**Hand-over after the visit: arm for laboratory cells**

The customer supplies handling units to builders of laboratory automation, who fit them into their own cells. It wants a six-axis collaborative arm with a microplate gripper, wrist camera and force sensing, on its own pedestal. Its builders now load plates by hand at night.

- 1,000 a year.
- Reach 900 mm from the arm's vertical axis, gripping from above, at nests 100 to 500 mm over the cell floor.
- Payload 4 kg at the tool face, gripper included, held at full reach. Labware weighs up to 1.5 kg.
- Base, shoulder and elbow turn at 180°/s, the wrist axes at 225°/s.
- Repeatability ±0.1 mm at the tool face. Nests leave 1 mm around a plate.
- Plates are 127.76 × 85.48 mm, gripped across either direction.
- If power fails, the arm stays up and the plate stays gripped.
- Staff reach in while it runs: ISO 10218-1, contact forces to ISO/TS 15066.
- 48 V supply, 220 W typical, IP54.
- Under 40 kg with pedestal, for two people to place.
- Foot within a 250 mm square. The cell floor has four M12 threads on a 160 mm square.
- Some builders use the arm without the pedestal, on plates with four M10 on a 156 mm circle and two 6 mm pins 168 mm apart.
- Tool face to ISO 9409-1-50-4-M6.
- The customer's code reader (40 × 30 × 32 mm) and round distance sensor (42 mm) ride beside the gripper.

They will pay about €22,000, so it should cost us under €9,000 to make.

We have machining, sheet metal, welding, small-batch moulding, printing and assembly in house. Regular suppliers do castings of all kinds, forgings, extrusions, pressings, moulded plastics and rubber, heat treatment, coatings, circuit boards, and catalogue drives and bearings.

**Design reasoning**

**1. Nest height sets the pedestal, and full stretch loads the shoulder**

The fingers end 401 mm below the last wrist's centre. Nests at 100 and 500 mm therefore put that centre 501 and 901 mm above the floor. A 500 mm pedestal puts the shoulder at 645 mm, between the two. Links of 429 and 411.5 mm plus the 106 mm wrist offset, with the tool 122 mm to the side, then reach 942 mm at the low nest and 915 mm at the high one. Bolted straight to the floor, the same arm would reach only about 490 mm at the high nest.

The payload alone puts 4 × 9.81 × 0.9 = 35 Nm on the shoulder. With the arm's own weight I estimate 120 Nm at full stretch, still to be tested. The first wrist carries at most 4 × 9.81 × 0.42 = 16 Nm of payload, even with all of it at the fingertips.

**2. One joint, in two sizes**

- *Gear.* At 900 mm, 0.1 mm is 0.4 arcminutes. A planetary gear with 3 arcminutes of backlash would move the tool by 0.8 mm. I buy strain wave gears with their own crossed roller bearings. The flexspline is held and the circular spline drives, so the ratio is 101.
- *Large joint (base, shoulder, elbow).* The motor gives 1.4 Nm rated. 1.4 × 101 = 141 Nm, and about a quarter is lost, which leaves 108 Nm rated. The joint's peak rating is 157 Nm.
- *Small joint (wrists).* 39 Nm rated, 54 Nm peak.
- *Speed.* 180°/s turns the large rotor at 317 rad/s. At 0.11 V·s/rad that is 35 V of back EMF, under the 48 V supply. The wrists come to 36 V.
- *Why not one size?* The large gear and motor weigh 1.2 kg more than the small ones. Three of them in the wrist would add at least 3.7 × 9.81 × 0.84 = 30 Nm at the shoulder.

Sharing one layout also serves the cost aim, with 3,000 of each size a year.

**3. A stop that needs little power**

A plain spring brake needs a coil that holds off the whole clamping force. Here that is 85 N per large joint, all day, out of a 220 W budget.

Instead, a steel disc stays clamped between two linings. Four small springs throw two pins into a four-toothed ratchet on the motor shaft. The solenoid only holds those springs down: 8.9 N × 44.5/10.5 = 38 N at its rod, against 52 N available at 12 V and 2 W.

Disc slip limits the shock: 2 × 85 N × 0.3 × 34.5 mm × 101 = 178 Nm at the joint, and about 265 Nm at a friction of 0.45. The price is sag. The rotor may turn up to a quarter turn before a tooth meets a pin, which is 0.9° at the joint, or 14 mm at 900 mm. The elbow can add another 8 mm.

**4. Knowing the angle at power-up**

An 18-bit code disc on the motor shaft gives fine position. A second precise encoder on the output would cost more than the task needs, because it has only to tell which rotor turn it is, to ±1.8°. A multi-turn pickup driven by moulded gears does that.

**5. Bolting closed barrels together**

Once two members meet, no driver reaches a flange screw between them. Each link face therefore gets a separate ring, screwed on while it is open. The next member's spigot plugs into the ring and is held by radial screws from outside, eight M4 or six M3. Three hardened pins carry a crash: 265 Nm / (3 × 41.5 mm) = 2.1 kN each, or 170 MPa in a 4 mm pin.

**6. Castings for the members**

The upper arm is 93 mm across at its waist with a 3 mm wall. Even a crash gives only 265 Nm / 18,490 mm³ = 14 MPa there, so stiffness and pouring govern, not strength.

Housings, base, arms and elbow bend are A356, gravity die cast and machined. Milling a large housing from solid would start from over 5 kg of aluminium and turn most of it into chips. Pressure die casting cannot easily form the cored cable ways. Smooth barrels and rounded caps also leave fewer edges to strike people.

**7. Leads inside, two cables outside**

Supply, earth, bus and camera leads pass through the joints' centre tubes, bored 18 and 11 mm. In a wrist the cable bush leaves 9.6 mm, and the bundle takes 7.6 mm. The 5.5 mm cables of gripper and force sensor do not fit beside it, so they run outside in slack loops tied to the links.

**8. A gripper that holds without current**

Linear slides would need rails, carriages and wipers against spills. Parallel linkages on dry bushes cost less. Their pads stand 50 mm apart when shut and 135 mm when open, enough for both plate directions.

One central worm turns both fingers at 44:1. Its 3.3° lead locks itself while friction stays above about 0.055. A 65 N grip needs 2 × 65 × 0.057 = 7.4 Nm at the cranks. Divided by 44 and an efficiency of 0.37, that is the motor's rated 0.45 Nm. Holding 1.5 kg at a pad friction of 0.5 takes 15 N per finger.

The fingers are 4 mm aluminium sheet, 50 mm wide. At 65 N the bend sees 49 MPa. At the 235 N peak it sees 177 MPa, close to the sheet's yield of about 190, and the bend's tight inside radius adds to it. The gripper board's torque limit must therefore keep the motor off that peak.

**9. The tool end**

The tool flange has the ISO face. The force sensor sits directly behind the gripper's coupling, so it feels tool contact. The camera is dowelled to its mount, and the mount to the end housing. A bent bracket under the gripper's own screws carries the customer's two sensors, fed from one M8 socket on the end housing.

**How the pieces are made**

- *Cast, then machined:* housings, base, arms, bend.
- *Turned:* link rings, flanges, shafts, bearing plates, gripper base.
- *Milled:* palm, finger links, heat bridges.
- *Laser cut, some bent:* brake plates, plate fingers, side bracket, pedestal plates.
- *Moulded:* caps, trims, seals, pickup gears, camera cover.
- *Hardened:* the worm, ground on its journals, and the ratchets.
- *Bought:* gears, motors, bearings, encoders, solenoids, camera, force sensor, connectors.

**Putting it together**

1. Bond the stator into the housing. Slide in gear, shaft, bearings and rotor as one cartridge.
2. Stand the bare shaft end on an anvil, add the brake and press on the ratchet. No press force crosses a bearing.
3. Warm the output flange to 80 °C, slide it over the front bearing and screw it down.
4. Add code disc, drive board and top plate.
5. Bolt the base to the pedestal and build outward, ring by ring.
6. Thread the harness, plugging it at each joint, then fit the caps.
7. Add tool flange, force sensor, camera, gripper, side sensors and outer cables.

For service, four screws free a cap and expose plugs and top plate. Behind its band or plugs, each ring's radial screws release the next member.

**Check against the brief**

- *Reach 900 mm:* met, but narrowly: 915 mm at the worst nest height with the elbow straight. At 900 mm that leaves about 40 mm to lift a plate from the highest nest.
- *4 kg held at full reach:* missed. The estimated 120 Nm is under the 157 Nm peak but over the rated 108 Nm, so the arm may pass through but not dwell. The shoulder therefore needs a larger gear and motor, rated well above 120 Nm, since that is an estimate and the spring brakes add weight. This makes a third joint size, at more mass and cost.
- *Labware 1.5 kg:* met for the grip, and a tool of about 1.8 kg leaves 2.2 kg. At full stretch the shoulder is still over its rated torque.
- *Speeds:* to be tested; the voltage allows both.
- *Repeatability ±0.1 mm:* to be tested.
- *Nests with 1 mm:* to be tested. I expect about 0.5 mm of shake at the pads from the bushes. Finger and pad are 5.5 mm thick and cannot enter that gap, so the customer has to confirm that its nests leave the plate's gripped sides free.
- *Plates, both ways:* met, with 3.7 mm to spare at each end of the length.
- *Power failure:* missed for the arm, to be tested for the grip. The arm may sag over 20 mm first, onto a hand or a nest, and the first wrist's 0.9° can swing the fingertips, 401 mm below it, 6 mm sideways. Shoulder, elbow and first wrist need plain spring brakes, which grip at any angle; their coils' draw has to be worked out within the 220 W. Solenoid forces and the worm's friction need samples.
- *ISO 10218-1, ISO/TS 15066:* to be tested. The force sensor does not feel a touch on the elbow, so motor current must show it. Joint travel is limited in software only, so those limits have to be safety-rated, which the model does not show yet. The gripper's 235 N peak is over the 140 N allowed on a hand, so a safety-rated limit on its board holds the motor to rated torque, a 65 N grip, or 65 / cos 41° = 86 N with the fingers fully open. The running motor's momentum adds to that, so the force must be measured at full closing speed.
- *48 V:* met. Joints and end module run on it. Camera, force sensor and gripper need 24 V, with up to 0.13 A for the camera and 1.5 A for each of the others: 3.13 × 24 = 75 W. A 100 W converter in the separate control box makes it from the 48 V. *220 W and IP54:* to be tested.
- *Under 40 kg:* met, at an estimated 33.4 kg. The larger shoulder drive and the spring brakes must stay within the 6.6 kg left.
- *Foot:* met, 200 mm square with holes for the M12 pattern.
- *M10 pattern and pins:* met, with four 11 mm holes on 156 mm and two 6.3 mm pin holes 168 mm apart. These are 5 mm deep, so I must ask how far the builders' pins stand up. *ISO tool face:* met, with four M6 on 50 mm, a 31.5 mm recess and a 6 mm pin hole. The flange is 86 mm across where it meets the end housing, and tools that centre on the standard's 63 mm outer rim would not fit over that. Its last 6 mm are therefore stepped down to 63 mm, with its six countersunk M3 screws below the step.
- *Customer's sensors:* met for size, both are carried. Their fixing threads, drawn as M3 24 mm apart, and their 24 V supply are my assumptions, for the customer to check.
- *Cost under €9,000:* not costed, which has to be done before release. Shared joints, castings, the geared pickup and the single worm serve it; the shoulder's larger drive and the spring brakes work against it.

The model that follows still lacks the larger shoulder drive and the spring brakes. I will not release it before both are settled.

design.py (build123d, millimetres) builds the pieces and their assembly, and ends with product, the parts list, where each made piece names the folder of its shop programs. Its other words: bodies: what moves as one, the first standing still; joins: how the copies of a body hold; joints: a tree, each at 0 in the pose drawn; stops: copies that meet at the end of a range; loops: pins that close a linkage; couples: gears, screws, belts and cables; followers: pushed along until they touch; springs: their two ends; cables: drawn only; order: each copy with the way it comes from, and how far; show: about six seconds of the product at work; stands: false if it is held, hung or bolted down; mounted: what a wall, door or bench holds; yearly: how many are made in a year; spec: the ratings, loads, sizes and flows of such a product; drives: what moves each axis; tools: tool points with their payload; tolerances: datums, sizes and fits that matter, by piece. Part 1 of 4:

FILE: design.py
"""Six-axis collaborative arm (900 mm, 4 kg) with wrist camera, force sensor and a two-finger microplate gripper, on a pedestal."""

from collections import namedtuple
from functools import cache
from math import acos, atan, atan2, ceil, cos, degrees, hypot, pi, radians, sin, sqrt, tan

from build123d import *


# ---- Axes and pose
SHOULDER_HEIGHT, UPPER_ARM, FOREARM, FOREARM_OFFSET, WRIST_TO_FLANGE = 145.2, 429, 411.5, 129.7, 113
SHOULDER_ANGLE, ELBOW_ANGLE, WRIST_2_ANGLE, WRIST_3_ANGLE = 8, 91.5, 90, -37
WRIST_1_ANGLE = 90 - SHOULDER_ANGLE - ELBOW_ANGLE  # the tool hangs plumb
GEAR_RATIO = 101  # 100:1 strain wave gear with the flexspline held
GEAR_SCREWS = 12

# ---- Fits and fasteners; fits are on the radius
LEAD_IN, EDGE, SLIP, PILOT, PRESS, BEARING_FIT, BOND = 0.5, 0.3, 0.02, 0.05, 0.015, 0.005, 0.03
PLASTIC_PRESS, GEAR_PRESS, SPIGOT_FIT = 0.06, 0.045, 0.01
PIN_PRESS, PIN_SLIP = 0.02, 0.02  # on the diameter: a dowel's holes are reamed under size on one side and over size on the other, but for the 6 H7 of the ISO 9409 faces
PIN_ROOM = 0.06  # on the diameter, for dowels that go in beside a spigot or into a bought unit
PIN_ZONE, TUBE_ZONE, SEAT_ZONE, LINK_ZONE = 0.035, 0.055, 0.1, 0.015  # position of drive pins and their spigots, of a tube's spigots, of radial screws, of the pins of a crank
# Every screw is set in thread locker, the static joints of the casing in flange sealant, and the cap screws have a seal under the head
PITCH = {2: 0.4, 2.5: 0.45, 3: 0.5, 4: 0.7, 6: 1, 8: 0.75, 20: 1.5}  # M8 and M20 are the fine threads of bushes and sockets
CLEARANCE = {2.5: 2.9, 3: 3.4, 4: 4.5, 6: 6.6, 10: 11, 12: 13.5}
CAP_HEAD = {2.5: 4.5, 3: 5.5, 4: 7, 6: 10, 10: 16}  # ISO 4762
SUNK_HEAD = 2.24  # ISO 10642, times the thread
DRILL_POINT = 140
FLANK = tan(radians(20))  # the pressure angle of all teeth


# ---- Joint modules: z runs from the driven link's face toward the cap, x toward the side port
class Joint:
    """What both sizes of module share, and the heights that follow from a size's own."""

    taper, rim_slant, trim_slant, trim_lip = 1.5, 24, 19.5, 2
    sheet, disc_t, lining_t, wave_t, slider_t, ratchet_t, circlip_t, board_t, top_plate_t = 1.2, 2, 1, 1, 5, 3, 1.2, 1.6, 3
    pin_d, guide_play, guide_length, catch_length, pivot_d, pivot_length, brake_lift = 4, 0.1, 10, 10, 3, 1.6, 2.5
    preload_t, solenoid_gap, solenoid_stud, shim_t, trim_bead, lip_squeeze = 2, 1, 8, 0.8, 0.6, 0.4
    lead_y, lead_slot, motor_pitch, studs = 12, 10, 3.5, (6, 6, 8)
    read_head, read_gap, code_t, hub_wall, hub_screw = (6, 12, 3), 1.5, 0.8, 3, 2.5
    module, pinion_teeth, gear_t, pickup_shaft_r, pickup_flat = 0.8, 24, 3, 2, 1.5
    dowel_d, dowel_length, sunk, well_land, well_plug_l, well_plug_rib, spigot_relief = 3, 8, 0.3, 0.8, 4, 0.08, 0.3

    def __init__(self):
        self.spline_top = self.ring_h + self.spline_h
        self.race_top = self.spline_top + self.race_h + 1
        self.plate_z = self.race_top + self.brim_t
        self.floor = self.plate_z + self.plate_t
        self.front_bearing, self.rear_bearing = self.ring_h - self.bearing_w, self.plate_z + 1 - self.bearing_w
        self.bearing_seat = self.bearing_r - 2 * BEARING_FIT
        self.gear_wall_r = self.gear_r + self.wall - 0.5
        self.well_floor = self.ring_bore + self.well_land + (self.well_d - CLEARANCE[self.screw]) / 2
        self.radial_head = self.well_floor - (self.well_d - SUNK_HEAD * self.screw) / 2
        self.spigot_end = self.lip + self.spigot_relief  # a tube stands on its shoulder alone
        self.stack_z = self.floor + 2 + self.winding_h
        self.stack_top = self.stack_z + self.stack_h
        self.web_z = self.stack_top + self.winding_h + 1
        self.recess_z = self.web_z + self.web_t
        self.disc_z = self.recess_z + self.lining_t
        self.disc_top = self.disc_z + self.disc_t
        self.shelf = self.disc_top + self.lining_t + self.wave_t
        self.slider_top = self.disc_top + self.guide_length - self.brake_lift  # drawn with the brake released
        self.slider_z = self.slider_top - self.slider_t
        self.ratchet_z = self.slider_z + self.catch_length + 0.5
        self.circlip_z = self.ratchet_z + self.ratchet_t
        self.pivot_z, self.lever_top = self.slider_top + 4, self.slider_top + 9.5
        self.drive_board_z = self.shelf + self.preload_t + self.standoffs[0]
        self.encoder_z, self.code_z = self.circlip_z + self.circlip_t + 0.5, self.drive_board_z - self.read_head[2] - self.read_gap
        self.shaft_top = self.code_z + 3
        self.top_plate_z = self.drive_board_z + self.board_t + self.standoffs[1]
        self.deck = self.top_plate_z + self.top_plate_t
        self.cap_seat = self.deck + self.standoffs[2]
        self.wheel_seat = self.tube_seat + 0.2
        self.solenoid_z = self.top_plate_z - self.solenoid_gap
        self.gear_z = self.top_plate_z - 1.5 - self.gear_t
        self.pickup_y = -self.module * (self.wheel_teeth + self.pinion_teeth) / 2
        self.riser_x = self.stator_r + 5  # where the harness climbs from the port to the drive board
        tube_side, bus_y = 11 - self.board_r, self.lead_y - self.leg_pitch - 8
        self.plugs = {"tube power": (tube_side, -7), "tube bus": (tube_side, 6), "port power": (self.plug_x, bus_y - 11), "port bus": (self.plug_x, bus_y), "motor": (self.plug_x, self.lead_y),
                      "brake": (-self.solenoid_r - 10, self.solenoid_y - 8), "pickup": (-self.tube_r - 10, self.pickup_y + 7)}  # all stand clear of the top plate and the gears
        self.read_head_x = 3 - self.encoder_r
        self.earth_point = (self.tube_r + 9, -self.post_r / sqrt(2))
        self.port_face = Pos(self.port, 0, self.cross) * Rot(0, 90, 0)
        self.rim = Plane(Pos(0, 0, self.rim_z) * Rot(0, -self.rim_slant, 0))
        self.cap_rim = Plane(Pos(0, 0, self.trim_z) * Rot(0, -self.trim_slant, 0))

    def radius(self, z):
        """The outside of housing, trim and cap behind the belly."""
        return self.belly_r - (z - self.cross) * tan(radians(self.taper))


class Large(Joint):
    name = "Large"
    nose_r, belly_r, cross, port, top, crown, rim_z, trim_z, ring_h, nose_z = 59, 61, 80, 66, 160, 13, 115, 124, 12, 14
    post_r, notch_r, notch_z, badge_r, dome, blend = 49.5, 4, 152, 39, 0, 4
    wall, cap_wall, screw, screws, post_screw, post_af = 3.5, 2.2, 4, 8, 3, 5.5
    ring_bore, pilot_r, pilot_h, lip_r, lip, ring_circle, ring_seat, spigot_bore = 46, 45, 3, 42, 1.5, 52.5, 7, 38
    gear_r, spline_r, tooth_r, race_r, spline_h, race_h, brim_t, plate_t = 55, 42.5, 32, 44.5, 12, 19, 3, 4  # size 25 gear
    spline_circle, gear_circle, o_ring_r, flange_seat, hub_z, drive_circle, drive_pin_length = 38.5, 51, 46.5, 6, -6, 41.5, 10
    bearing_bore, bearing_r, bearing_w, cam_bore, collar_r, rotor_bore, tail_r, groove_r = 15, 23.5, 9, 16, 17.5, 14.25, 13.5, 12.8
    shaft_bore, tube_r, tube_seat, tube_bore = 11, 10.5, 10, 9
    stator_r, rotor_r, stack_h, winding_h, web_t, shelf_r = 45, 26, 16, 6, 3, 55.5
    disc_r, slider_r, guide_circle, catch_circle, ratchet_r, ratchet_root, encoder_r = 38, 30, 23, 20.2, 22, 17.5, 29
    lug_x, lug_w, pivot_y, solenoid_y, solenoid_r, solenoid_h, plunger_r, ear_r = 27.5, 7, 44.5, 34, 9.5, 22, 5, 4
    standoffs, board_r, board_flat, plug_x, leg_pitch, wheel_teeth = (20, 20, 12), 54.5, 46, 25.5, 6.4, 36
    spring_wire, spring_free = 0.35, 7.5  # four springs throw the brake's ring up with 8.9 N and keep it there with 4.5
    pull_in, holding = 59, 52  # newtons of the hot solenoid, open at 48 V and shut at 12 V; the springs ask 19 and 38
    well_d, radial_thread = 9.5, 8.5
    ring_screw, radial_screw, flange_screw, gear_screw, cap_screw = 14, 10, 25, 35, 10  # lengths


class Small(Joint):
    name = "Small"
    nose_r, belly_r, cross, port, top, crown, rim_z, trim_z, ring_h, nose_z = 43, 44, 60, 46, 123, 9, 87, 94, 9, 11.5
    post_r, notch_r, notch_z, badge_r, dome, blend = 35, 3, 116, 0, 3.5, 2
    wall, cap_wall, screw, screws, post_screw, post_af = 3, 1.8, 3, 6, 2.5, 4.5
    ring_bore, pilot_r, pilot_h, lip_r, lip, ring_circle, ring_seat, spigot_bore = 33, 32, 2.5, 29.5, 1, 38, 5, 26
    gear_r, spline_r, tooth_r, race_r, spline_h, race_h, brim_t, plate_t = 40, 30, 22, 32, 9, 14, 2.5, 3  # size 17 gear
    spline_circle, gear_circle, o_ring_r, flange_seat, hub_z, drive_circle, drive_pin_length = 27, 37, 33.5, 4.5, -3.2, 29, 8
    bearing_bore, bearing_r, bearing_w, cam_bore, collar_r, rotor_bore, tail_r, groove_r = 10, 16, 7, 11, 11.75, 9.5, 9, 8.5
    shaft_bore, tube_r, tube_seat, tube_bore = 7.5, 7, 6.5, 5.5
    stator_r, rotor_r, stack_h, winding_h, web_t, shelf_r = 32, 18, 12, 4, 2.5, 39
    disc_r, slider_r, guide_circle, catch_circle, ratchet_r, ratchet_root, encoder_r = 27, 19.3, 14, 14.5, 16.3, 11.8, 19
    lug_x, lug_w, pivot_y, solenoid_y, solenoid_r, solenoid_h, plunger_r, ear_r = 17.6, 6, 31.5, 23, 8, 16, 4, 3.3
    standoffs, board_r, board_flat, plug_x, leg_pitch, wheel_teeth = (20, 12, 6), 39, 33, 18, 4.4, 28
    spring_wire, spring_free = 0.3, 8.5  # four springs throw the brake's ring up with 5.6 N and keep it there with 3.3
    pull_in, holding = 25, 28  # newtons of the hot solenoid, open at 48 V and shut at 12 V; the springs ask 12 and 21
    well_d, radial_thread = 7, 7.5
    ring_screw, radial_screw, flange_screw, gear_screw, cap_screw = 10, 8, 20, 25, 6  # lengths


LARGE, SMALL = Large(), Small()
BADGE_T, BADGE_SINK = 1, 1.5
BAND_T, BAND_MARGIN, BAND_STRETCH = 1.2, 0.5, 0.3
O_RING_CORD, O_RING_GROOVE = 1, (1.5, 0.8)
SPRING_OUTER, SPRING_COILS = 5.2, 3
HEAT_BRIDGE, HEAT_BRIDGE_X, HEAT_SCREWS, GAP_PAD = (15, 53), 38, (41, 22), (14, 47, 1)

# ---- Pedestal, base and links
COLUMN_D, TOP_PLATE_D, TOP_PLATE_T = 101.6, 184, 6
PEDESTAL_H, COLUMN_WALL, FOOT_W, FOOT_T, FOOT_HOLES, VENT_D = 500, 4, 200, 10, 160, 40
BASE_R, BASE_RIM, BASE_WAIST, BOLT_CIRCLE, SCALLOP_R, BOLT_SEAT = 90, 4, (72.5, 35), 78, 16, 9
BASE_H = SHOULDER_HEIGHT - LARGE.cross
BASE_WALL, BASE_DECK, BASE_PIN_X, BASE_TURN, SOCKET_Y, SOCKET_Z, SOCKET_PAD = 8, 14, 84, 45, 86, 24, 34
UPPER_SPAN, UPPER_WAIST = UPPER_ARM - 2 * LARGE.port, 46.5
ELBOW_PORT, ELBOW_RISE = 60, FOREARM_OFFSET - LARGE.cross
FORE_SPAN, FORE_WAIST = FOREARM - ELBOW_PORT - SMALL.port, 35
LINK_WALL = 3
FLIP = Rot(180, 0, 0)
ELBOW_FACE = Pos(ELBOW_PORT, 0, ELBOW_RISE) * Rot(0, 90, 0)

# ---- End module: z runs from the last joint toward the tool, x toward the side sensors, -y toward the camera
END_L, END_HOUSING_L, LIGHT_T, LIGHT_BORE = WRIST_TO_FLANGE - SMALL.cross, 44, 5, 40.5
LIGHT_Z = END_HOUSING_L - LIGHT_T - 0.4  # clear silicone takes up the acrylic sheet's tolerance
END_CIRCLE, END_BOARD_R, END_BOARD_CIRCLE, END_STANDOFF = 36.5, 30, 24, 10
STRIP_SEAT, STRIP_W, STRIP_Z, STRIP_LEADS, STRIP_NOTCH = 39.4, 4, END_HOUSING_L - LIGHT_T / 2, 210, (4, 4.7)
ISO_CIRCLE, ISO_RECESS, ISO_DEPTH, ISO_RIM_R, ISO_RIM_H = 25, 15.75, 5, 31.5, 6  # ISO 9409-1-50-4-M6
TOOL_SOCKETS, TOOL_SOCKET_Z = (50, 7), 16
CAMERA_W, CAMERA_FROM, CAMERA_TO, CAMERA_BACK, CAMERA_DEPTH, CAMERA_CROWN, CAMERA_EDGE = 70, -4, 116, 47, 59, 25, 8
CAMERA_WALL, CAMERA_PLATE_T, CAMERA_FLAT, CAMERA_CUBE, CAMERA_Z, WINDOW_D = 2, 7, 41, 42, 58, 32
CAMERA_SCREWS, COVER_SCREWS, BUTTONS, BUTTON_Y, BUTTON_D = (14, 34), (14, 98), (12, 32), -84, 8
BUTTON_PANEL_R, BUTTON_SINK = 9, 0.5
CAMERA_PANEL = (80, 50, 56, 6, 3)  # middle, width, length, corner, depth
CAMERA_WAY, CAMERA_HOLE = 10, sum(CAMERA_SCREWS) / 2
DOWEL_D, DOWEL_L, MOUNT_DOWELS, CAMERA_DOWELS = 3, 8, ((7.5, 12), (-7.5, 33)), ((12, CAMERA_Z + 5), (-12, CAMERA_Z + 25))
LENS_Y = -(CAMERA_BACK + CAMERA_PLATE_T + CAMERA_CUBE / 2)

# ---- Force sensor and gripper; the gripper's z starts at the coupling's face
TOOL_R, MOUNT_R, MOUNT_H, MOUNT_FLOOR, MOUNT_SCREW_Z, SENSOR_H, SENSOR_BAND, COUPLING_H = 37.5, 43.5, 20, 10, 15, 27, 7, 14
GRIPPER_H, GRIPPER_SCREWS = 39, (24, 61)
GRIPPER_BORE, GRIPPER_FLOOR, GRIPPER_DISH, GRIPPER_BOARD_R, GRIPPER_POST_Y, GRIPPER_POST = 28, 30, (20, 36), 26.5, 22.5, 25
MOTOR_R, MOTOR_L, MOTOR_CIRCLE, MOTOR_SHAFT_R, CONTACT_BLOCK, CONTACT_PITCH = 16, 22, 13.5, 2.5, (14, 7, 12), 2.5
PALM_NECK, PALM_HALF, PALM_TOP, PALM_CROWN, PALM_BRIDGE, PALM_PAD, PALM_PAD_SCREWS = 29, 14.5, 88, 15, 79.5, (28, 26, 2), (21, 19)
PALM_SCREWS, STOP_PIN, STOP_NOSE, COVER_PIN, COVER_HEEL = (44, 21), (26.4, 71.4), 27.8, (26.8, 43), 21
CRANK_PIVOT, INNER_PIVOT, KNUCKLE, LOCK_PIN = (30.6, 58.5), (12.7, 65), (57, 70), (48, 70.5)
SECTOR_PIN = (39.5, 63.5)
LINK_L, LINK_R, HUB_R, PIN_D, BLADE, SIDE_PLAY, LINK_HALF, FORK_HALF = 57, 5, 7, 4, 12, 0.2, 12, 19.5
BUSH_BORE, BUSH_SEAT, LONG_BUSH, SHORT_BUSH = 4.02, 5.5, 6, 4  # wrapped bushes to ISO 3547, sized with a mandrel once pressed in
CHEEK_GAP = PALM_HALF + SIDE_PLAY
GUARD_HOLES, GUARD_HOLE_D = (14, 22), 2.5
FINGER_ANGLE, FINGER_SHUT, FINGER_OPEN = 12, -5, 41
INNER_TIP = (INNER_PIVOT[0] + LINK_L * sin(radians(FINGER_ANGLE)), INNER_PIVOT[1] + LINK_L * cos(radians(FINGER_ANGLE)))
TIP_SPAN = (CRANK_PIVOT[0] - INNER_PIVOT[0], CRANK_PIVOT[1] - INNER_PIVOT[1])
OUTER_TIP = (INNER_TIP[0] + TIP_SPAN[0], INNER_TIP[1] + TIP_SPAN[1])
TIP_FACE, TIP_HEAD, TIP_SCREW_X, TIP_SCREW_Y = 10.5, 5, -0.5, 9.5
WORM_MODULE, SECTOR_TEETH, SECTOR_T, WORM_FROM, WORM_TO, BACKLASH, SET_SCREW_Z = 1, 44, 8, 49, 68, 0.15, 40  # one central worm turns both sectors
WORM_R = CRANK_PIVOT[0] - WORM_MODULE * SECTOR_TEETH / 2
THROAT_R, THROAT_DEPTH = 8, 0.7  # the hollow in a sector's rim
LEAD_ANGLE = degrees(atan(WORM_MODULE / (2 * WORM_R)))  # 3.3 degrees: it locks itself down to a friction of 0.055
FINGER_T, FINGER_W, FINGER_L, FINGER_HEEL, FINGER_OUT, FINGER_FOOT, FINGER_PAD_T = 4, 50, 106, -6, 23, (130, 11), 1.5
MICROPLATE_W = 85.48  # ANSI/SLAS 1-2004, gripped across its width; the fingers span its length of 127.76 too
FINGER_PAD = (FINGER_FOOT[0] - 4, FINGER_FOOT[1] - 2, 2)
BRACKET_T, BRACKET_X, BRACKET_W, BRACKET_TO = 4, 77, 64, 95
SIDE_PLATE_T, SIDE_PLATE_W, SIDE_PLATE_L, SIDE_SENSOR_Z, SIDE_SCREWS, READER = 6, 56, 106, 70, (42, 32), (40, 30, 32)
TIE_W, TIE_T, TIE_BITE, CABLE_R, BUNDLE_TIE, EYE_R, CONNECTOR_R, CONNECTOR_L = 4.5, 1.3, 0.3, 2.75, (1, 2.5), 5.6, 7.25, 50
BEND, LANE, BUNDLE_R = 9, 2.8, 2.4  # the harness bends at over three diameters of its leads
COUPLER_D, COUPLER_L, POLE_D, POLE_H, POLE_PITCH = 4, 12, 4.8, 10, 5  # the in-line couplers, and the sleeved single-pole contacts of the 48 V leads
LEADS = {"plus": (-2, 252), "earth": (-1, 324), "minus": (0, 180), "camera": (1, 36), "bus": (2, 108)}  # lane where they lie flat, and angle in the round bundle


# ---- Features that many pieces share
Holes = namedtuple("Holes", "kind places d depth through counterbore countersink run_out", defaults=(True, None, None, 1))


def plain(places, d, depth, **more):
    return Holes("plain", places, d, depth, **more)


def tapped(places, d, depth, through=False):
    return Holes("tapped", places, d, depth, through)


def reamed(places, d, depth, through=True, **more):
    return Holes("reamed", places, d, depth, through, **more)


def counterbored(places, screw, depth, head_depth):
    return plain(places, CLEARANCE[screw], depth, counterbore=(CAP_HEAD[screw] + 0.5, head_depth))


def drilled_size(holes):
    """Diameter and full depth of the drill that starts a hole."""
    if holes.kind == "tapped":
        return holes.d - PITCH[holes.d], holes.depth + (0 if holes.through else 2.5 * PITCH[holes.d])
    if holes.kind == "reamed":
        return round(holes.d - 0.22, 1), holes.depth + (0 if holes.through else holes.run_out)
    return holes.d, holes.depth


def circle_of(count, radius, z=0, start=0, down=False):
    """Places on a bolt circle; each one's z points out of the face."""
    return [Rot(0, 0, start + 360 * k / count) * Pos(radius, 0, z) * Rot(180 * down, 0, 0) for k in range(count)]


def around(count, radius, z, start=0):
    """Places round a cylinder, each one's z pointing outward."""
    return [place * Rot(0, 90, 0) for place in circle_of(count, radius, z, start)]


def corners(spacing, z=0, down=False):
    return [Pos(a * spacing[0] / 2, b * spacing[1] / 2, z) * Rot(180 * down, 0, 0) for a, b in ((1, 1), (-1, 1), (-1, -1), (1, -1))]


def chamfered(profile):
    """The corners of a profile of (r, z); a third number chamfers that corner."""
    points = []
    for before, corner, after in zip(profile[-1:] + profile[:-1], profile, profile[1:] + profile[:1]):
        if len(corner) == 2:
            points.append(corner)
            continue
        for other in (before, after):
            share = corner[2] / hypot(other[0] - corner[0], other[1] - corner[1])
            points.append((corner[0] + share * (other[0] - corner[0]), corner[1] + share * (other[1] - corner[1])))
    return points


def half_section(profile):
    with BuildSketch(Plane.XZ, mode=Mode.PRIVATE) as section:
        with BuildLine():
            Polyline(chamfered(profile), close=True)
        make_face()
    return section.sketch


def band(inner, outer, bottom, top, edge=0):
    """The profile of a plain ring."""
    return [(r, z, edge) if edge and r else (r, z) for r, z in ((inner, bottom), (outer, bottom), (outer, top), (inner, top))]


def drill(*groups):
    """Cuts groups of holes into the piece being built."""
    for holes in groups:
        r, (core, depth) = holes.d / 2, drilled_size(holes)
        mouth = [(r, 0)]
        if holes.counterbore:
            wide, deep = holes.counterbore
            mouth = [(wide / 2, 0), (wide / 2, -deep), (r, -deep)]
        if holes.countersink:
            mouth = [(holes.countersink / 2, 0), (r, r - holes.countersink / 2)]
        pilot = [(core / 2, -holes.depth), (core / 2, -depth)] if depth > holes.depth else []
        point = 0 if holes.through else core / 2 / tan(radians(DRILL_POINT / 2))
        with BuildPart(mode=Mode.PRIVATE) as tool:
            revolve(half_section([(0, 0), *mouth, (r, -holes.depth), *pilot, (0, -depth - point)]), Axis.Z)
        with Locations(*holes.places):
            add(tool.part, mode=Mode.SUBTRACT)


def turned(profile, *holes):
    """A piece that is one revolve and its holes."""
    with BuildPart() as piece:
        revolve(half_section(profile), Axis.Z)
        drill(*holes)
    return piece.part


def wrapped(*circles):
    """The outline of a belt laid anticlockwise round circles ((x, y), radius)."""
    runs = []
    for (a, ra), (b, rb) in zip(circles, circles[1:] + circles[:1]):
        normal = atan2(b[1] - a[1], b[0] - a[0]) - acos((ra - rb) / hypot(b[0] - a[0], b[1] - a[1]))
        out = Vector(cos(normal), sin(normal))
        runs.append((Vector(a) + out * ra, Vector(b) + out * rb))
    with BuildSketch(mode=Mode.PRIVATE) as outline:
        with BuildLine():
            for (start, end), (following, _) in zip(runs, runs[1:] + runs[:1]):
                Line(start, end)
                TangentArc(end, following, tangent=end - start)
        make_face()
    return outline.sketch


def bent_section(plane, heel, corner, toe, t):
    """An L of sheet with an inside radius of one thickness: flat from x = heel to the outer corner (x, y), then upright to y = toe."""
    (x, y), way = corner, 1 if toe > corner[1] else -1
    with BuildSketch(plane, mode=Mode.PRIVATE) as section:
        with BuildLine():
            Polyline((x - 2 * t, y), (heel, y), (heel, y + way * t), (x - 2 * t, y + way * t))
            TangentArc((x - 2 * t, y + way * t), (x - t, y + way * 2 * t), tangent=(1, 0))
            Polyline((x - t, y + way * 2 * t), (x - t, toe), (x, toe), (x, y + way * 2 * t))
            TangentArc((x - 2 * t, y), (x, y + way * 2 * t), tangent=(1, 0))
        make_face()
    return section.sketch


def polar(r, angle):
    return r * cos(radians(angle)), r * sin(radians(angle))


def tooth_gap(module, teeth, backlash, shift=0, slopes=(FLANK, FLANK)):
    """The gap between two involute teeth, centred on +x; slopes are the tangents of the pressure angles on its -y and +y side."""
    pitch_r = module * teeth / 2
    root_r, tip_r = pitch_r + shift - 1.25 * module, pitch_r + shift + 1.2 * module

    def flank(r, side):
        slope = slopes[side > 0]
        roll = acos(min(pitch_r * cos(atan(slope)) / r, 1))
        half = (pi * module / 2 + backlash - 2 * shift * slope) / (2 * pitch_r) + tan(roll) - roll - (slope - atan(slope))
        return polar(r, side * degrees(half))

    with BuildSketch(mode=Mode.PRIVATE) as gap:
        with BuildLine():
            for side in (1, -1):
                ThreePointArc(flank(root_r, side), flank(pitch_r + shift, side), flank(tip_r, side))
            for r in (root_r, tip_r):
                Line(flank(r, 1), flank(r, -1))
        make_face()
    return gap.sketch


# ---- Link rings: each is screwed to a link's face and takes an output flange or a tube's spigot
def ring_screws(j, z):
    return circle_of(j.screws, j.ring_circle, z, 180 / j.screws)


def ring_dowel(j, z):
    return circle_of(1, j.ring_circle, z, 90 + 90 / j.screws)


def radial_places(j, radius):
    return around(j.screws, radius, j.ring_h / 2)


def drive_pins(j, z, down=False):
    """Three dowels carry a crash's torque from a spigot into its ring; their uneven spacing lets it in one way only."""
    places = circle_of(j.screws, j.drive_circle, z, 180 / j.screws, down)
    return [places[k] for k in (0, 3, 5)]


def drive_pin_holes(j, z, ends=(Pos(0, 0, 0),), **more):
    """In the end face of a spigot; the pins are pressed in to the bottom."""
    return reamed([end * p for end in ends for p in drive_pins(j, z, True)], j.screw - PIN_PRESS, j.drive_pin_length - j.pilot_h - z, False, **more)


def seat_holes(j, face):
    """The threads and the dowel hole under a ring that stands on this face."""
    return [tapped([face * p for p in ring_screws(j, 0)], j.screw, 2 * j.screw + 0.2), reamed([face * p for p in ring_dowel(j, 0)], j.dowel_d - PIN_PRESS, j.dowel_length / 2, False)]


def seat_profile(j):
    return [(0, 0), (j.pilot_r + LEAD_IN, 0), (j.pilot_r, -LEAD_IN), (j.pilot_r, -j.pilot_h - 0.5), (0, -j.pilot_h - 0.5)]


def cut_ring_seat(j, face):
    with Locations(face):
        add(turned(seat_profile(j)), mode=Mode.SUBTRACT)
    drill(*seat_holes(j, face))


def link_ring_profile(j):
    hole = j.drive_circle - j.screw
    return [(hole, -j.pilot_h), (j.pilot_r - PILOT, -j.pilot_h, LEAD_IN), (j.pilot_r - PILOT, 0), (j.nose_r, 0, EDGE), (j.nose_r, j.ring_h, EDGE),
            (j.ring_bore, j.ring_h, LEAD_IN), (j.ring_bore, j.lip), (hole, j.lip)]


def link_ring_holes(j):
    """The radial screws carry the link's moments without play. Their heads sit in wells, close to the spigot, so that their shanks are sheared and not bent."""
    return [counterbored(ring_screws(j, j.ring_h), j.screw, j.ring_h, j.ring_h - j.ring_seat), reamed(ring_dowel(j, j.ring_h), j.dowel_d + 0.1, j.ring_h),
            reamed(drive_pins(j, j.lip), j.screw + PIN_ROOM, j.lip + j.pilot_h), plain(radial_places(j, j.nose_r), j.well_d, j.nose_r - j.well_floor, through=False),
            plain(radial_places(j, j.well_floor), CLEARANCE[j.screw], j.well_floor - j.ring_bore + 0.5, countersink=j.well_d)]


@cache
def make_link_ring(j):
    with BuildPart() as ring:
        revolve(half_section(link_ring_profile(j)), Axis.Z)
        drill(*link_ring_holes(j))
    return ring.part


def ring_band_profile(j):
    bore = j.nose_r - BAND_STRETCH
    return [(bore, BAND_MARGIN), (bore + BAND_T, BAND_MARGIN, EDGE), (bore + BAND_T, j.ring_h - BAND_MARGIN, EDGE), (bore, j.ring_h - BAND_MARGIN)]


def make_ring_band(j):
    """Covers a ring's radial screws; it is drawn free, and stretched on."""
    with BuildPart() as cover:
        revolve(half_section(ring_band_profile(j)), Axis.Z)
    return cover.part


def make_well_plug(j):
    """Closes a radial screw's well in a ring that has no band."""
    r, wall = j.well_d / 2 + j.well_plug_rib, 1
    return turned([(0, -wall), (r - wall, -wall), (r - wall, -j.well_plug_l), (r, -j.well_plug_l, LEAD_IN), (r, 0), (0, 0)])  # drawn plain over its ribs


# ---- Housing, trim and cap
def posts(j, z):
    return circle_of(4, j.post_r, z, 45)


def heat_screws(z):
    return [Pos(HEAT_SCREWS[0], side * HEAT_SCREWS[1], z) for side in (1, -1)]


def gear_screws(j, z, down=True):
    return circle_of(GEAR_SCREWS, j.gear_circle, z, 180 / GEAR_SCREWS, down)


def flange_screws(j, z):
    return circle_of(2 * j.screws, j.spline_circle, z, 90 / j.screws, down=True)


@cache
def housing_body(j, beyond=0):
    """The barrel and its side port, solid; beyond lengthens nose and port."""
    with BuildPart() as body:
        with BuildSketch(Plane.XZ):
            with BuildLine():
                TangentArc((-j.belly_r, j.cross), (-j.nose_r, j.nose_z), tangent=(-tan(radians(j.taper)), -1))
                Polyline((-j.nose_r, j.nose_z), *[(-j.nose_r, j.nose_z - beyond)] * bool(beyond), (0, j.nose_z - beyond), (0, j.top), (-j.radius(j.top), j.top), (-j.belly_r, j.cross))
            make_face()
        revolve(axis=Axis.Z)
        with BuildSketch(Plane(j.port_face).offset(beyond)):
            Circle(j.nose_r)
        extrude(amount=-j.port - beyond)
        fillet(body.edges().filter_by(GeomType.BSPLINE), j.blend)
    return body.part


def housing_bore(j):
    """Gear seat, stator seat, the web behind the motor, the recess of the brake disc and the shelf."""
    return [(0, j.nose_z), (j.gear_r + LEAD_IN, j.nose_z), (j.gear_r, j.nose_z + LEAD_IN), (j.gear_r, j.floor), (j.stator_r, j.floor), (j.stator_r, j.stack_top), (j.stator_r - 1, j.stack_top),
            (j.stator_r - 1, j.web_z), (j.rotor_r + 2, j.web_z), (j.rotor_r + 2, j.recess_z), (j.disc_r + 0.25, j.recess_z), (j.disc_r + 0.25, j.shelf),
            (j.shelf_r, j.shelf), (j.shelf_r, j.shelf + 2), (0, j.shelf + 2)]


@cache
def housing_room(j):
    """The cored room for brake and boards, and the cable way from it into the port."""
    floor = j.shelf + 1
    with BuildPart() as room:
        with BuildSketch(Plane(j.port_face).offset(5)):
            Circle(j.lip_r)
        extrude(amount=-j.port)
        revolve(half_section(band(0, j.gear_wall_r, 0, floor)), Axis.Z, mode=Mode.SUBTRACT)
        with BuildSketch(Plane(j.port_face).offset(1)):
            Circle(j.lip_r - 3)
            split(bisect_by=Plane.YZ.offset(j.cross - j.floor - 4 * j.screw), keep=Keep.BOTTOM)
        extrude(amount=j.stator_r + 2 - j.port)
        revolve(half_section([(0, floor), (j.wall - j.radius(floor), floor), (j.wall - j.radius(j.top), j.top), (0, j.top)]), Axis.Z)
    return room.part


def housing_holes(j):
    """Threads for gear, standoffs and heat bridge."""
    on_shelf = posts(j, j.shelf) + heat_screws(j.shelf) * (j is LARGE)
    return [tapped(gear_screws(j, j.floor), j.screw, j.spline_top + 1 + j.gear_screw - j.floor + 1.2), tapped(on_shelf, j.post_screw, 6)]


def lead_slot(j):
    """Inner end, and heights of the lower and upper centre. The motor's plug passes the web's wide hole, and its leads drop into this open slot."""
    return round(sqrt((j.rotor_r + 2) ** 2 - (j.lead_y + j.lead_slot / 2) ** 2) - 1), j.stack_top + 0.5 + j.lead_slot / 2, j.shelf + 1


@cache
def make_housing(j):
    end, low, high = lead_slot(j)
    with BuildPart() as housing:
        add(housing_body(j))
        split(bisect_by=j.rim, keep=Keep.BOTTOM)
        add(housing_room(j), mode=Mode.SUBTRACT)
        revolve(half_section(housing_bore(j)), Axis.Z, mode=Mode.SUBTRACT)
        with BuildSketch(Plane.YZ.offset(end)):
            with Locations((j.lead_y, (low + high) / 2)):
                SlotCenterToCenter(high - low, j.lead_slot, rotation=90)
        extrude(amount=j.riser_x - end, mode=Mode.SUBTRACT)
        cut_ring_seat(j, j.port_face)
        drill(*housing_holes(j))
    return housing.part


def cone_band(j, outer, inner):
    """The profile between two depths under the barrel's outside."""
    return [(j.radius(z) - depth, z) for depth, z in ((inner, j.cross), (outer, j.cross), (outer, j.top), (inner, j.top))]


@cache
def make_cap_trim(j):
    """The pale band that seals the cap; its lip stands inside the cap's rim."""
    with BuildPart() as trim:
        revolve(half_section(cone_band(j, 0, j.wall - 0.5)), Axis.Z)
        split(bisect_by=j.cap_rim, keep=Keep.BOTTOM)
        revolve(half_section(cone_band(j, j.cap_wall + BOND, j.wall)), Axis.Z)
        split(bisect_by=j.cap_rim.offset(j.trim_lip), keep=Keep.BOTTOM)
        split(bisect_by=j.rim, keep=Keep.TOP)
        with BuildPart():  # the bead, drawn free, that the cap screws press onto the housing's rim
            revolve(half_section(cone_band(j, 0.7, 1.6)), Axis.Z)
            split(bisect_by=j.rim.offset(1), keep=Keep.BOTTOM)
            split(bisect_by=j.rim.offset(-j.trim_bead), keep=Keep.TOP)
    return trim.part


@cache
def cap_body(j, inset=0):
    """The solid dome with its recess and four screw notches; with the wall as inset, the room inside it."""
    top = j.top - inset
    edge = (j.radius(top - j.dome) - inset, top - j.dome)
    with BuildPart() as dome:
        with BuildSketch(Plane.XZ) as section:
            with BuildLine():
                Polyline((0, top - BADGE_SINK * bool(j.badge_r)), (0, j.cross), (j.belly_r - inset, j.cross), edge)
                if j.badge_r:
                    Polyline(edge, (j.badge_r + 3 + inset / 2, top), (j.badge_r + 0.5 + inset / 2, top - BADGE_SINK), (0, top - BADGE_SINK))
                else:
                    TangentArc((0, top), edge, tangent=(1, 0))
            make_face()
            fillet(section.vertices().sort_by_distance(edge)[0], j.crown - inset)
        revolve(axis=Axis.Z)
        for place in posts(j, j.notch_z - inset):
            notch = place * wrapped(((0, 0), j.notch_r + inset), ((15, 0), j.notch_r + inset))
            extrude(notch, amount=j.top - j.notch_z + 5, taper=-3, mode=Mode.SUBTRACT)
    return dome.part


def cap_boss(j):
    r, rise = CLEARANCE[j.post_screw] / 2 + 1.4, j.notch_z - j.cap_seat - 0.5
    return turned([(0, 0), (r, 0), (r + rise * tan(radians(1)), rise), (0, rise)])


def cap_screw_hole(j):
    r, rise = CLEARANCE[j.post_screw] / 2, j.notch_z - j.cap_seat
    return turned([(0, 0), (r + rise * tan(radians(0.6)), 0), (r, rise), (0, rise)])


@cache
def make_cap(j):
    with BuildPart() as cap:
        add(cap_body(j))
        add(cap_body(j, j.cap_wall), mode=Mode.SUBTRACT)
        split(bisect_by=j.cap_rim, keep=Keep.TOP)
        with Locations(*posts(j, j.cap_seat)):
            add(cap_boss(j))
            add(cap_screw_hole(j), mode=Mode.SUBTRACT)
    return cap.part


def make_cap_disc():
    with BuildPart() as disc:
        with BuildSketch():
            Circle(LARGE.badge_r)
        extrude(amount=BADGE_T)
    return disc.part


def seam_seal_profile(j):
    """A collar in the housing's nose and a thin greased lip, drawn free, which the link ring bends back into the room behind it."""
    tip = j.ring_h - j.lip_squeeze
    return [(j.gear_r - 1.5, j.nose_z - 0.7), (j.gear_r, j.nose_z - 0.7), (j.nose_r - 1, tip), (j.nose_r - 0.4, tip), (j.nose_r - 0.4, tip + 0.7), (j.gear_r + 0.8, j.nose_z),
            (j.gear_r - BOND, j.nose_z), (j.gear_r - BOND, j.nose_z + 3), (j.gear_r - 1.5, j.nose_z + 3)]


def make_seam_seal(j):
    with BuildPart() as seal:
        revolve(half_section(seam_seal_profile(j)), Axis.Z)
    return seal.part


# ---- Drive train
def output_flange_profile(j):
    relief = j.front_bearing - 1.5
    return [(j.tube_seat, j.hub_z, EDGE), (j.bearing_r - 2, j.hub_z), (j.bearing_r + 2, j.hub_z + 4), (j.bearing_r + 2, j.lip), (j.ring_bore - SPIGOT_FIT, j.lip, LEAD_IN), (j.ring_bore - SPIGOT_FIT, j.ring_h + 1.5, EDGE),
            (j.spline_r, j.ring_h + 1.5, EDGE), (j.spline_r, j.ring_h), (j.bearing_seat, j.ring_h, LEAD_IN), (j.bearing_seat, j.front_bearing), (j.bearing_r - 2, j.front_bearing),
            (j.bearing_r - 2, relief), (j.tube_seat, relief, EDGE)]


def output_flange_holes(j):
    return [counterbored(flange_screws(j, j.lip), j.screw, j.ring_h - j.lip, j.flange_seat - j.lip), drive_pin_holes(j, j.lip), tapped(radial_places(j, j.ring_bore), j.screw, j.radial_thread)]


def make_output_flange(j):
    with BuildPart() as flange:
        revolve(half_section(output_flange_profile(j)), Axis.Z)
        drill(*output_flange_holes(j))
    return flange.part


def bearing_plate_profile(j):
    """The rear bearing floats in it against a wave washer, which takes up the tolerance of the gear's height."""
    seat = j.rear_bearing + j.bearing_w + j.shim_t
    return [(j.bearing_r + BEARING_FIT, j.rear_bearing, LEAD_IN), (j.bearing_r + 3, j.rear_bearing, LEAD_IN), (j.bearing_r + 3, j.plate_z), (j.gear_r - PILOT, j.plate_z, EDGE), (j.gear_r - PILOT, j.floor, LEAD_IN),
            (j.bearing_r - 2, j.floor, EDGE), (j.bearing_r - 2, seat), (j.bearing_r + BEARING_FIT, seat)]


def make_bearing_washer(j):
    back = j.rear_bearing + j.bearing_w
    return turned(band(j.bearing_r - 2.5, j.bearing_r - 0.2, back, back + j.shim_t))  # a plain ring of its fitted height


def bearing_plate_holes(j):
    return [plain(gear_screws(j, j.plate_z), CLEARANCE[j.screw], j.plate_t)]


def make_bearing_plate(j):
    wide, deep = O_RING_GROOVE
    with BuildPart() as plate:
        revolve(half_section(bearing_plate_profile(j)), Axis.Z)
        revolve(half_section(band(j.o_ring_r - wide / 2, j.o_ring_r + wide / 2, j.plate_z, j.plate_z + deep)), Axis.Z, mode=Mode.SUBTRACT)
        drill(*bearing_plate_holes(j))
    return plate.part


def motor_shaft_profile(j, stock=0):
    """The stock is what is left for grinding on the seats of the bearings, the wave generator and the code disc."""
    seat, cam, rotor, past = j.bearing_bore + BEARING_FIT + stock, j.cam_bore + PRESS + stock, j.rotor_bore - BOND, j.rear_bearing + j.bearing_w + 0.5
    tail = j.tail_r - SPIGOT_FIT + stock
    return [(j.shaft_bore, j.front_bearing), (seat, j.front_bearing, LEAD_IN), (seat, j.ring_h), (cam, j.ring_h, EDGE), (cam, j.spline_top), (j.collar_r, j.spline_top), (j.collar_r, j.rear_bearing),
            (seat, j.rear_bearing), (seat, past), (j.bearing_bore - 0.1, past + 0.5), (j.bearing_bore - 0.1, j.stack_z), (rotor, j.stack_z), (rotor, j.ratchet_z), (tail, j.ratchet_z),
            (tail, j.shaft_top, EDGE), (j.shaft_bore, j.shaft_top)]


def circlip_groove(j):
    """Radius to DIN 471, start and width; the ratchet's tolerance ring lies in it too."""
    return j.groove_r, j.ratchet_z, j.ratchet_t + j.circlip_t + 0.1


def make_motor_shaft(j):
    floor, start, wide = circlip_groove(j)
    with BuildPart() as shaft:
        revolve(half_section(motor_shaft_profile(j)), Axis.Z)
        revolve(half_section(band(floor, j.collar_r, start, start + wide)), Axis.Z, mode=Mode.SUBTRACT)
    return shaft.part


def centre_tube_profile(j):
    """One end is bonded into the output flange, the other runs in the top plate's bearing; the seat of the pickup wheel is knurled."""
    end, shoulder, journal = j.tube_seat - BOND, j.front_bearing - 1.5, j.gear_z + j.gear_t + 0.3
    return [(j.tube_bore, j.hub_z), (end, j.hub_z, EDGE), (end, shoulder), (j.tube_r, shoulder), (j.tube_r, j.gear_z), (j.wheel_seat, j.gear_z), (j.wheel_seat, journal), (end, journal + 0.5),
            (end, j.deck, EDGE), (j.tube_bore, j.deck)]


def make_centre_tube(j):
    with BuildPart() as tube:
        revolve(half_section(centre_tube_profile(j)), Axis.Z)
    return tube.part


def make_circular_spline(j):
    return turned(band(j.tooth_r, j.spline_r - SLIP, j.ring_h, j.spline_top, EDGE), plain(flange_screws(j, j.ring_h), CLEARANCE[j.screw], j.spline_h))


def raceway(j, play):
    middle = (j.spline_top + j.race_top) / 2
    return [(j.race_r + play, middle - 2), (j.race_r + 2 + play, middle), (j.race_r + play, middle + 2)]


def inner_race_holes(j):
    return [tapped(flange_screws(j, j.spline_top), j.screw, 2 * j.screw + 2)]


def make_inner_race(j):
    return turned([(j.tooth_r + 1, j.spline_top), (j.race_r, j.spline_top), *raceway(j, 0), (j.race_r, j.race_top - 1), (j.tooth_r + 1, j.race_top - 1)], *inner_race_holes(j))


def make_outer_race(j):
    profile = [(j.race_r + 0.05, j.spline_top + 1), (j.gear_r - SLIP, j.spline_top + 1, EDGE), (j.gear_r - SLIP, j.race_top), (j.race_r + 0.05, j.race_top), *raceway(j, 0.05)[::-1]]
    return turned(profile, plain(gear_screws(j, j.spline_top + 1), CLEARANCE[j.screw], j.race_h))


def make_flexspline(j):
    cup, lip = j.tooth_r - 0.1, j.ring_h + 1
    profile = [(cup - 0.6, lip), (cup, lip), (cup, j.plate_z - 1.2), (j.race_r, j.plate_z - 1.2), (j.race_r, j.race_top), (j.gear_r - SLIP, j.race_top), (j.gear_r - SLIP, j.plate_z),
               (j.race_r, j.plate_z), (j.race_r, j.plate_z - 0.3), (j.race_r - 1, j.plate_z - 0.6), (cup - 0.6, j.plate_z - 0.6)]
    return turned(profile, plain(gear_screws(j, j.race_top), CLEARANCE[j.screw], j.brim_t))


def make_wave_generator(j):
    return turned(band(j.cam_bore, j.tooth_r - 0.8, j.ring_h + 2, j.spline_top, EDGE))


def make_stator(j):
    bore, outer, low, high = j.rotor_r + 0.5, j.stator_r - BOND, j.stack_z - j.winding_h, j.stack_top + j.winding_h
    return turned([(bore, j.stack_z), (bore + 1.5, j.stack_z), (bore + 1.5, low, 1.5), (outer - 2.5, low, 1.5), (outer - 2.5, j.stack_z), (outer, j.stack_z), (outer, j.stack_top, EDGE),
                   (outer - 2.5, j.stack_top), (outer - 2.5, high, 1.5), (bore + 1.5, high, 1.5), (bore + 1.5, j.stack_top), (bore, j.stack_top)])


def make_rotor(j):
    return turned(band(j.rotor_bore, j.rotor_r, j.stack_z, j.stack_top, 0.2))


# ---- Pin brake
# At full speed the springs throw the pins 1.5 deep (1 in a wrist) into a gap of the ratchet before its next tooth comes.
# In such a stop the pins halt only the light ratchet (0.14 J, or 0.04 J in a wrist). That slips on its tolerance ring until ring and disc
# have the shaft's speed; from then on the disc slips between its linings.
def guide_pins(j, z):
    return circle_of(4, j.guide_circle, z, 45)


def catch_pins(j, z):
    """Two opposite pins take a pure couple, which doesn't cock the ring."""
    return circle_of(2, j.catch_circle, z, -90)


def brake_disc_holes(j):
    return [tapped(guide_pins(j, j.disc_top), j.pin_d - 1, j.disc_t, True)]


def make_brake_disc(j):
    with BuildPart() as disc:
        with BuildSketch(Plane.XY.offset(j.disc_z)):
            Circle(j.disc_r)
            Circle(j.rotor_bore + 1, mode=Mode.SUBTRACT)
        extrude(amount=j.disc_t)
        drill(*brake_disc_holes(j))
    return disc.part


def make_brake_lining(j):
    """Its tab lies in the slot of the motor's leads."""
    with BuildPart() as lining:
        with BuildSketch():
            Circle(j.disc_r)
            with Locations((j.disc_r + 4, j.lead_y)):
                RectangleRounded(15, j.lead_slot - 0.4, 1, align=(Align.MAX, Align.CENTER))
            Circle(j.disc_r - 7, mode=Mode.SUBTRACT)
        extrude(amount=j.lining_t)
    return lining.part


def make_wave_spring(j):
    """Clamps the brake disc, which slips at 175 to 265 Nm at a large joint and 50 to 75 Nm at a small one, and so spares the gear."""
    return turned(band(j.disc_r - 6, j.disc_r - 0.5, j.shelf - j.wave_t, j.shelf))  # a plain ring of its fitted height

def preload_outline(j):
    """The flat ring with its four ears and the tongue that carries the lever's lugs."""
    with BuildSketch(mode=Mode.PRIVATE) as outline:
        Circle(j.disc_r + 2)
        with PolarLocations(j.post_r - 6, 4, 45):
            SlotCenterToCenter(12, 2 * j.ear_r)
        Rectangle(2 * (j.lug_x - 3.5 * j.preload_t), j.pivot_y + j.lug_w / 2, align=(Align.CENTER, Align.MIN))
        Circle(j.disc_r - 7, mode=Mode.SUBTRACT)
        with PolarLocations(j.post_r, 4, 45):
            Circle(CLEARANCE[j.post_screw] / 2, mode=Mode.SUBTRACT)
    return outline.sketch


def pivots(j):
    return [Pos(0, j.pivot_y, 0) * place for place in around(2, j.lug_x, j.pivot_z)]


def preload_plate_holes(j):
    return [tapped(pivots(j), 2, j.preload_t, True)]


def make_preload_plate(j):
    with BuildPart() as plate:
        lug = bent_section(Plane.XZ.offset(-j.pivot_y), 0, (j.lug_x, j.shelf), j.pivot_z + j.lug_w / 2, j.preload_t)
        extrude(lug, amount=j.lug_w / 2, both=True)
        mirror(about=Plane.YZ)
        extrude(Plane.XY.offset(j.shelf) * preload_outline(j), amount=j.preload_t)
        drill(*preload_plate_holes(j))
    return plate.part


def sliding_ring_holes(j):
    """The catch pins are pressed in down to the flat anvil that the ring lies on."""
    return [reamed(catch_pins(j, j.slider_top), j.pin_d - PIN_PRESS, j.slider_t, countersink=j.pin_d + 2 * EDGE), reamed(guide_pins(j, j.slider_top), j.pin_d + j.guide_play, j.slider_t)]


def make_sliding_ring(j):
    with BuildPart() as ring:
        with BuildSketch(Plane.XY.offset(j.slider_z)):
            Circle(j.slider_r)
            Circle(j.rotor_bore + 1, mode=Mode.SUBTRACT)
        extrude(amount=j.slider_t)
        drill(*sliding_ring_holes(j))
    return ring.part


LEVER_WEB, LEVER_PLAY, LEVER_LIP = 9, 0.2, 7


def lever_lip(j):
    """Where the bend starts, and half the length, of the turned-down lip that keeps the web stiff under the solenoid's rod."""
    return j.solenoid_y + LEVER_WEB / 2 + 1, j.lug_x - j.preload_t - 2


def lever_arm_outline(j):
    """One arm of the lever in (y, z): the eye, the shank and the toe that bears on the sliding ring."""
    with BuildSketch(mode=Mode.PRIVATE) as outline:
        add(wrapped(((0, j.pivot_z + 0.5), 2), ((j.pivot_y, j.pivot_z), 2.8)))
        with Locations((0, j.slider_top + 3)):
            Circle(3)
        with Locations((j.pivot_y, j.pivot_z)):
            Circle(j.pivot_d / 2 + 0.1, mode=Mode.SUBTRACT)
    return outline.sketch


def make_brake_lever(j):
    inside, (lip_y, lip_half) = j.lug_x + LEVER_PLAY, lever_lip(j)
    with BuildPart() as lever:
        web = bent_section(Plane.XZ.offset(-j.solenoid_y), 0, (inside + j.sheet, j.lever_top), j.pivot_z, j.sheet)
        extrude(web, amount=LEVER_WEB / 2, both=True)
        extrude(bent_section(Plane.YZ, j.solenoid_y, (lip_y + 2 * j.sheet, j.lever_top), j.lever_top - LEVER_LIP, j.sheet), amount=lip_half, both=True)
        extrude(Plane.YZ.offset(inside) * lever_arm_outline(j), amount=j.sheet)
        mirror(about=Plane.YZ)
    return lever.part


def ratchet_bore(j):
    return j.tail_r + 0.05


def make_ratchet(j, stock=0):
    """The stock is what is left for grinding in the bore."""
    with BuildPart() as ratchet:
        with BuildSketch(Plane.XY.offset(j.ratchet_z)):
            Circle(j.ratchet_root)
            with PolarLocations(j.ratchet_r - 3, 4, 45):
                RectangleRounded(6, 4.5, 1)
            Circle(ratchet_bore(j) - stock, mode=Mode.SUBTRACT)
        extrude(amount=j.ratchet_t)
        fillet(ratchet.edges().filter_by(Axis.Z).filter_by(lambda e: abs(hypot(e.center().X, e.center().Y) - j.ratchet_root) < 0.01 and abs(e.center().Y) > 1), 0.8)
    return ratchet.part


def make_tolerance_ring(j):
    with BuildPart() as ring:  # drawn without its waves
        revolve(half_section(band(j.groove_r - PRESS, ratchet_bore(j) + PRESS, j.ratchet_z, j.circlip_z, 0.15)), Axis.Z)
        with Locations((-j.tail_r, 0, j.ratchet_z)):
            Box(4, 1, 4 * j.ratchet_t, mode=Mode.SUBTRACT)
    return ring.part


def make_circlip(j):
    with BuildPart() as clip:
        with BuildSketch(Plane.XY.offset(j.circlip_z)):
            Circle(j.groove_r + 2.5)
            with Locations((j.groove_r + 2.5, 0)):
                RectangleRounded(5, 9, 1.5)
                Rectangle(10, 1.5, mode=Mode.SUBTRACT)
                with GridLocations(0, 5.2, 1, 2):
                    Circle(0.9, mode=Mode.SUBTRACT)
            Circle(j.groove_r, mode=Mode.SUBTRACT)
        extrude(amount=j.circlip_t)
    return clip.part


def make_brake_spring(j):
    with BuildPart() as spring:
        revolve(half_section(band(SPRING_OUTER / 2 - j.spring_wire, SPRING_OUTER / 2, 0, j.slider_z - j.disc_top)), Axis.Z)
    return spring.part


def make_shoulder_screw(d, shoulder, thread):
    r = d / 2
    with BuildPart() as screw:
        revolve(half_section([(0, -thread), (r - 0.5, -thread), (r - 0.5, 0), (r, 0), (r, shoulder), (r + 1, shoulder), (r + 1, shoulder + 1.4), (0, shoulder + 1.4)]), Axis.Z)
        cut_socket(r, shoulder + 1.4, 1)
    return screw.part


def make_solenoid(j):
    """Its stud is screwed into the top plate until, with the plunger on its pole, the catch pins clear the ratchet by 0.5, and locked with a nut."""
    bore, pole, back = j.plunger_r + 0.05, 5 - j.solenoid_h, 11 + plunger_stroke(j) - j.solenoid_h
    return turned([(0, j.solenoid_stud), (2, j.solenoid_stud), (2, 0), (j.solenoid_r, 0), (j.solenoid_r, -j.solenoid_h, LEAD_IN), (1.55, -j.solenoid_h), (1.55, pole), (bore, pole), (bore, back), (0, back)])


def plunger_stroke(j):
    return j.brake_lift * (j.pivot_y - j.solenoid_y) / j.pivot_y


def make_plunger(j):
    rod, tip, pole, back = 1.5, j.lever_top - j.solenoid_z, 5 - j.solenoid_h, 11 - j.solenoid_h
    with BuildPart() as plunger:
        with BuildSketch(Plane.XZ):
            with BuildLine():
                Polyline((rod, tip + rod), (rod, pole), (j.plunger_r, pole), (j.plunger_r, back), (0, back), (0, tip))
                TangentArc((0, tip), (rod, tip + rod), tangent=(1, 0))
            make_face()
        revolve(axis=Axis.Z)
    return plunger.part


# ---- Encoders and boards
def hub_screws(j, sunk=0):
    """The key reaches both over the low side of the housing's rim."""
    return around(3, j.tail_r + j.hub_wall - sunk, (j.code_z + j.shaft_top) / 2)[1:]


def encoder_disc_holes(j):
    return [tapped(hub_screws(j), j.hub_screw, j.hub_wall + 0.2, True)]


def make_encoder_disc(j):
    """Absolute within a turn of the rotor; the output encoder need only tell which turn it is, to 1.8 degrees of the joint.

    The hub's bore centres it on the shaft's ground tail, its lip lies on the shaft's faced end, and two set screws hold it."""
    hub, lip, under, top = j.tail_r + j.hub_wall, j.tube_r + 1, j.code_z - j.code_t, j.shaft_top + j.code_t
    return turned([(j.tail_r, j.encoder_z), (hub, j.encoder_z), (hub, under), (j.encoder_r, under), (j.encoder_r, j.code_z), (hub, j.code_z), (hub, top), (lip, top), (lip, j.shaft_top), (j.tail_r, j.shaft_top)],
                  *encoder_disc_holes(j))


def make_read_head():
    """Soldered under the drive board. That has the bore of the code disc's lip, and a sleeve through both centres it while its standoffs are tightened."""
    with BuildPart() as head:
        Box(*Joint.read_head, align=(Align.CENTER, Align.CENTER, Align.MAX))
    return head.part


def board_outline(j):
    """Round, with a flat for the cables and a notch for the solenoid."""
    with BuildSketch(mode=Mode.PRIVATE) as outline:
        Circle(j.board_r)
        split(bisect_by=Plane.YZ.offset(j.board_flat), keep=Keep.BOTTOM)
        Circle(j.tube_r + 1, mode=Mode.SUBTRACT)
        with Locations((0, j.solenoid_y + 15)):
            SlotCenterToCenter(30, 2 * j.solenoid_r + 2, rotation=90, mode=Mode.SUBTRACT)
        with Locations(*posts(j, 0)):
            Circle(j.post_screw / 2 + 0.1, mode=Mode.SUBTRACT)
    return outline.sketch


def make_drive_board(j):
    with BuildPart() as board:
        extrude(board_outline(j), amount=j.board_t)
    return board.part


HEAT_TOP, HEAT_SCREW_Z, HEAT_STEP = LARGE.drive_board_z - GAP_PAD[2], LARGE.shelf + 15, LARGE.preload_t + 1


def heat_bridge_holes():
    return [counterbored(heat_screws(HEAT_TOP), 3, HEAT_TOP - LARGE.shelf, HEAT_TOP - HEAT_SCREW_Z)]


def make_heat_bridge():
    """Leads the heat of a large joint's transistors from a gap pad under the board into the housing; it steps over the preload plate."""
    with BuildPart() as bridge:
        with BuildSketch(Plane.XY.offset(LARGE.shelf)):
            with Locations((HEAT_BRIDGE_X, 0)):
                RectangleRounded(*HEAT_BRIDGE, 3)
        extrude(amount=HEAT_TOP - LARGE.shelf)
        with BuildSketch(Plane.XY.offset(LARGE.shelf)):
            Circle(LARGE.disc_r + 2.6)
            Rectangle(2 * (HEAT_BRIDGE_X - 3), 2 * HEAT_BRIDGE[1])
        extrude(amount=HEAT_STEP, mode=Mode.SUBTRACT)
        drill(*heat_bridge_holes())
    return bridge.part


def make_gap_pad():
    with BuildPart() as pad:
        with Locations((HEAT_BRIDGE_X, 0, HEAT_TOP)):
            Box(*GAP_PAD, align=(Align.CENTER, Align.CENTER, Align.MIN))
    return pad.part


def top_plate_holes(j):
    """Drilled in one jig, so that the pinion keeps its distance from the centre tube's bearing."""
    t = j.top_plate_t
    return [tapped([Pos(0, j.solenoid_y, j.deck)], 4, t, True), tapped([Pos(0, j.pickup_y, j.deck)], 8, t, True), tapped([Pos(*j.earth_point, j.deck)], 3, t, True),
            reamed([Pos(0, 0, j.deck)], 2 * j.tube_seat + 2, t), plain(posts(j, j.deck), j.post_screw + 0.2, t)]


def make_top_plate(j):
    """An H that carries solenoid and pickup and leaves the plugs at both sides free. The upper standoffs screw it down, with the cap on or off."""
    post = j.post_r / sqrt(2)
    with BuildPart() as plate:
        with BuildSketch(Plane.XY.offset(j.top_plate_z)) as outline:
            Rectangle(2 * j.tube_r + 7, 2 * post)
            with GridLocations(0, 2 * post, 1, 2):
                SlotCenterToCenter(2 * post, 2 * j.ear_r)
            fillet(outline.vertices().filter_by(lambda v: abs(v.X) < post / 2), 3)
            with Locations((0, j.solenoid_y), (0, j.pickup_y)):
                Circle(8)
        extrude(amount=j.top_plate_t)
        drill(*top_plate_holes(j))
    return plate.part


def make_bush(bore, outside, length, collar):
    """A flanged plastic bush, pressed into its hole."""
    return turned([(bore, -length), (outside + PLASTIC_PRESS, -length, EDGE), (outside + PLASTIC_PRESS, 0), (outside + collar, 0), (outside + collar, 0.8), (bore, 0.8, EDGE)])


def make_tube_bearing(j):
    return make_bush(j.tube_seat + SLIP, j.tube_seat + 1, j.top_plate_t, 1.5)


def make_tube_bush(j):
    """Keeps the harness off the mouth and the wall of the centre tube."""
    return make_bush(j.tube_bore - 0.7, j.tube_bore, 6, 0.8)


def tube_mouths(j):
    return [Pos(0, 0, j.deck), Pos(0, 0, j.hub_z) * FLIP]


def pickup_gear(teeth, bore, flat=0):
    with BuildPart() as gear:
        with BuildSketch():
            Circle(Joint.module * (teeth / 2 + 1))
            with PolarLocations(0, teeth, 180 / teeth):
                add(tooth_gap(Joint.module, teeth, 0.1), mode=Mode.SUBTRACT)
            with BuildSketch(mode=Mode.SUBTRACT):
                Circle(bore)
                if flat:
                    split(bisect_by=Plane.YZ.offset(flat), keep=Keep.BOTTOM)
        extrude(amount=Joint.gear_t)
    return gear.part


def make_pickup_wheel(j):
    return pickup_gear(j.wheel_teeth, j.wheel_seat - GEAR_PRESS)


def make_pickup_pinion():
    return pickup_gear(Joint.pinion_teeth, Joint.pickup_shaft_r - GEAR_PRESS, Joint.pickup_flat)


def make_pickup():
    bore = Joint.pickup_shaft_r + 0.03
    return turned([(bore, -3.5), (4, -3.5), (4, 0), (8, 0), (8, 8, LEAD_IN), (0, 8), (0, 4.05), (3.1, 4.05), (3.1, 1.95), (bore, 1.95)])


def make_pickup_shaft():
    end = LARGE.gear_z - LARGE.deck
    with BuildPart() as shaft:
        revolve(half_section([(0, end), (Joint.pickup_shaft_r, end, EDGE), (Joint.pickup_shaft_r, 2), (3, 2), (3, 4), (0, 4)]), Axis.Z)
        with Locations((Joint.pickup_flat, 0, end)):
            Box(2, 4, Joint.gear_t, align=(Align.MIN, Align.CENTER, Align.MIN), mode=Mode.SUBTRACT)
    return shaft.part


# ---- Pedestal and base
def base_bolts(z):
    return circle_of(4, BOLT_CIRCLE, z, 45)


def base_pins(z, down=False):
    return circle_of(2, BASE_PIN_X, z, down=down)


def make_pedestal_foot():
    with BuildPart() as foot:
        with BuildSketch():
            RectangleRounded(FOOT_W, FOOT_W, 15)
            Circle(VENT_D / 2, mode=Mode.SUBTRACT)
            with GridLocations(FOOT_HOLES, FOOT_HOLES, 2, 2):
                Circle(CLEARANCE[12] / 2, mode=Mode.SUBTRACT)
        extrude(amount=FOOT_T)
    return foot.part


def make_pedestal_column():
    with BuildPart() as column:
        with BuildSketch():
            Circle(COLUMN_D / 2)
            Circle(COLUMN_D / 2 - COLUMN_WALL, mode=Mode.SUBTRACT)
        extrude(amount=PEDESTAL_H - FOOT_T - TOP_PLATE_T)
    return column.part


def pedestal_top_holes():
    return [reamed(base_pins(0), 6 - PIN_PRESS, TOP_PLATE_T)]
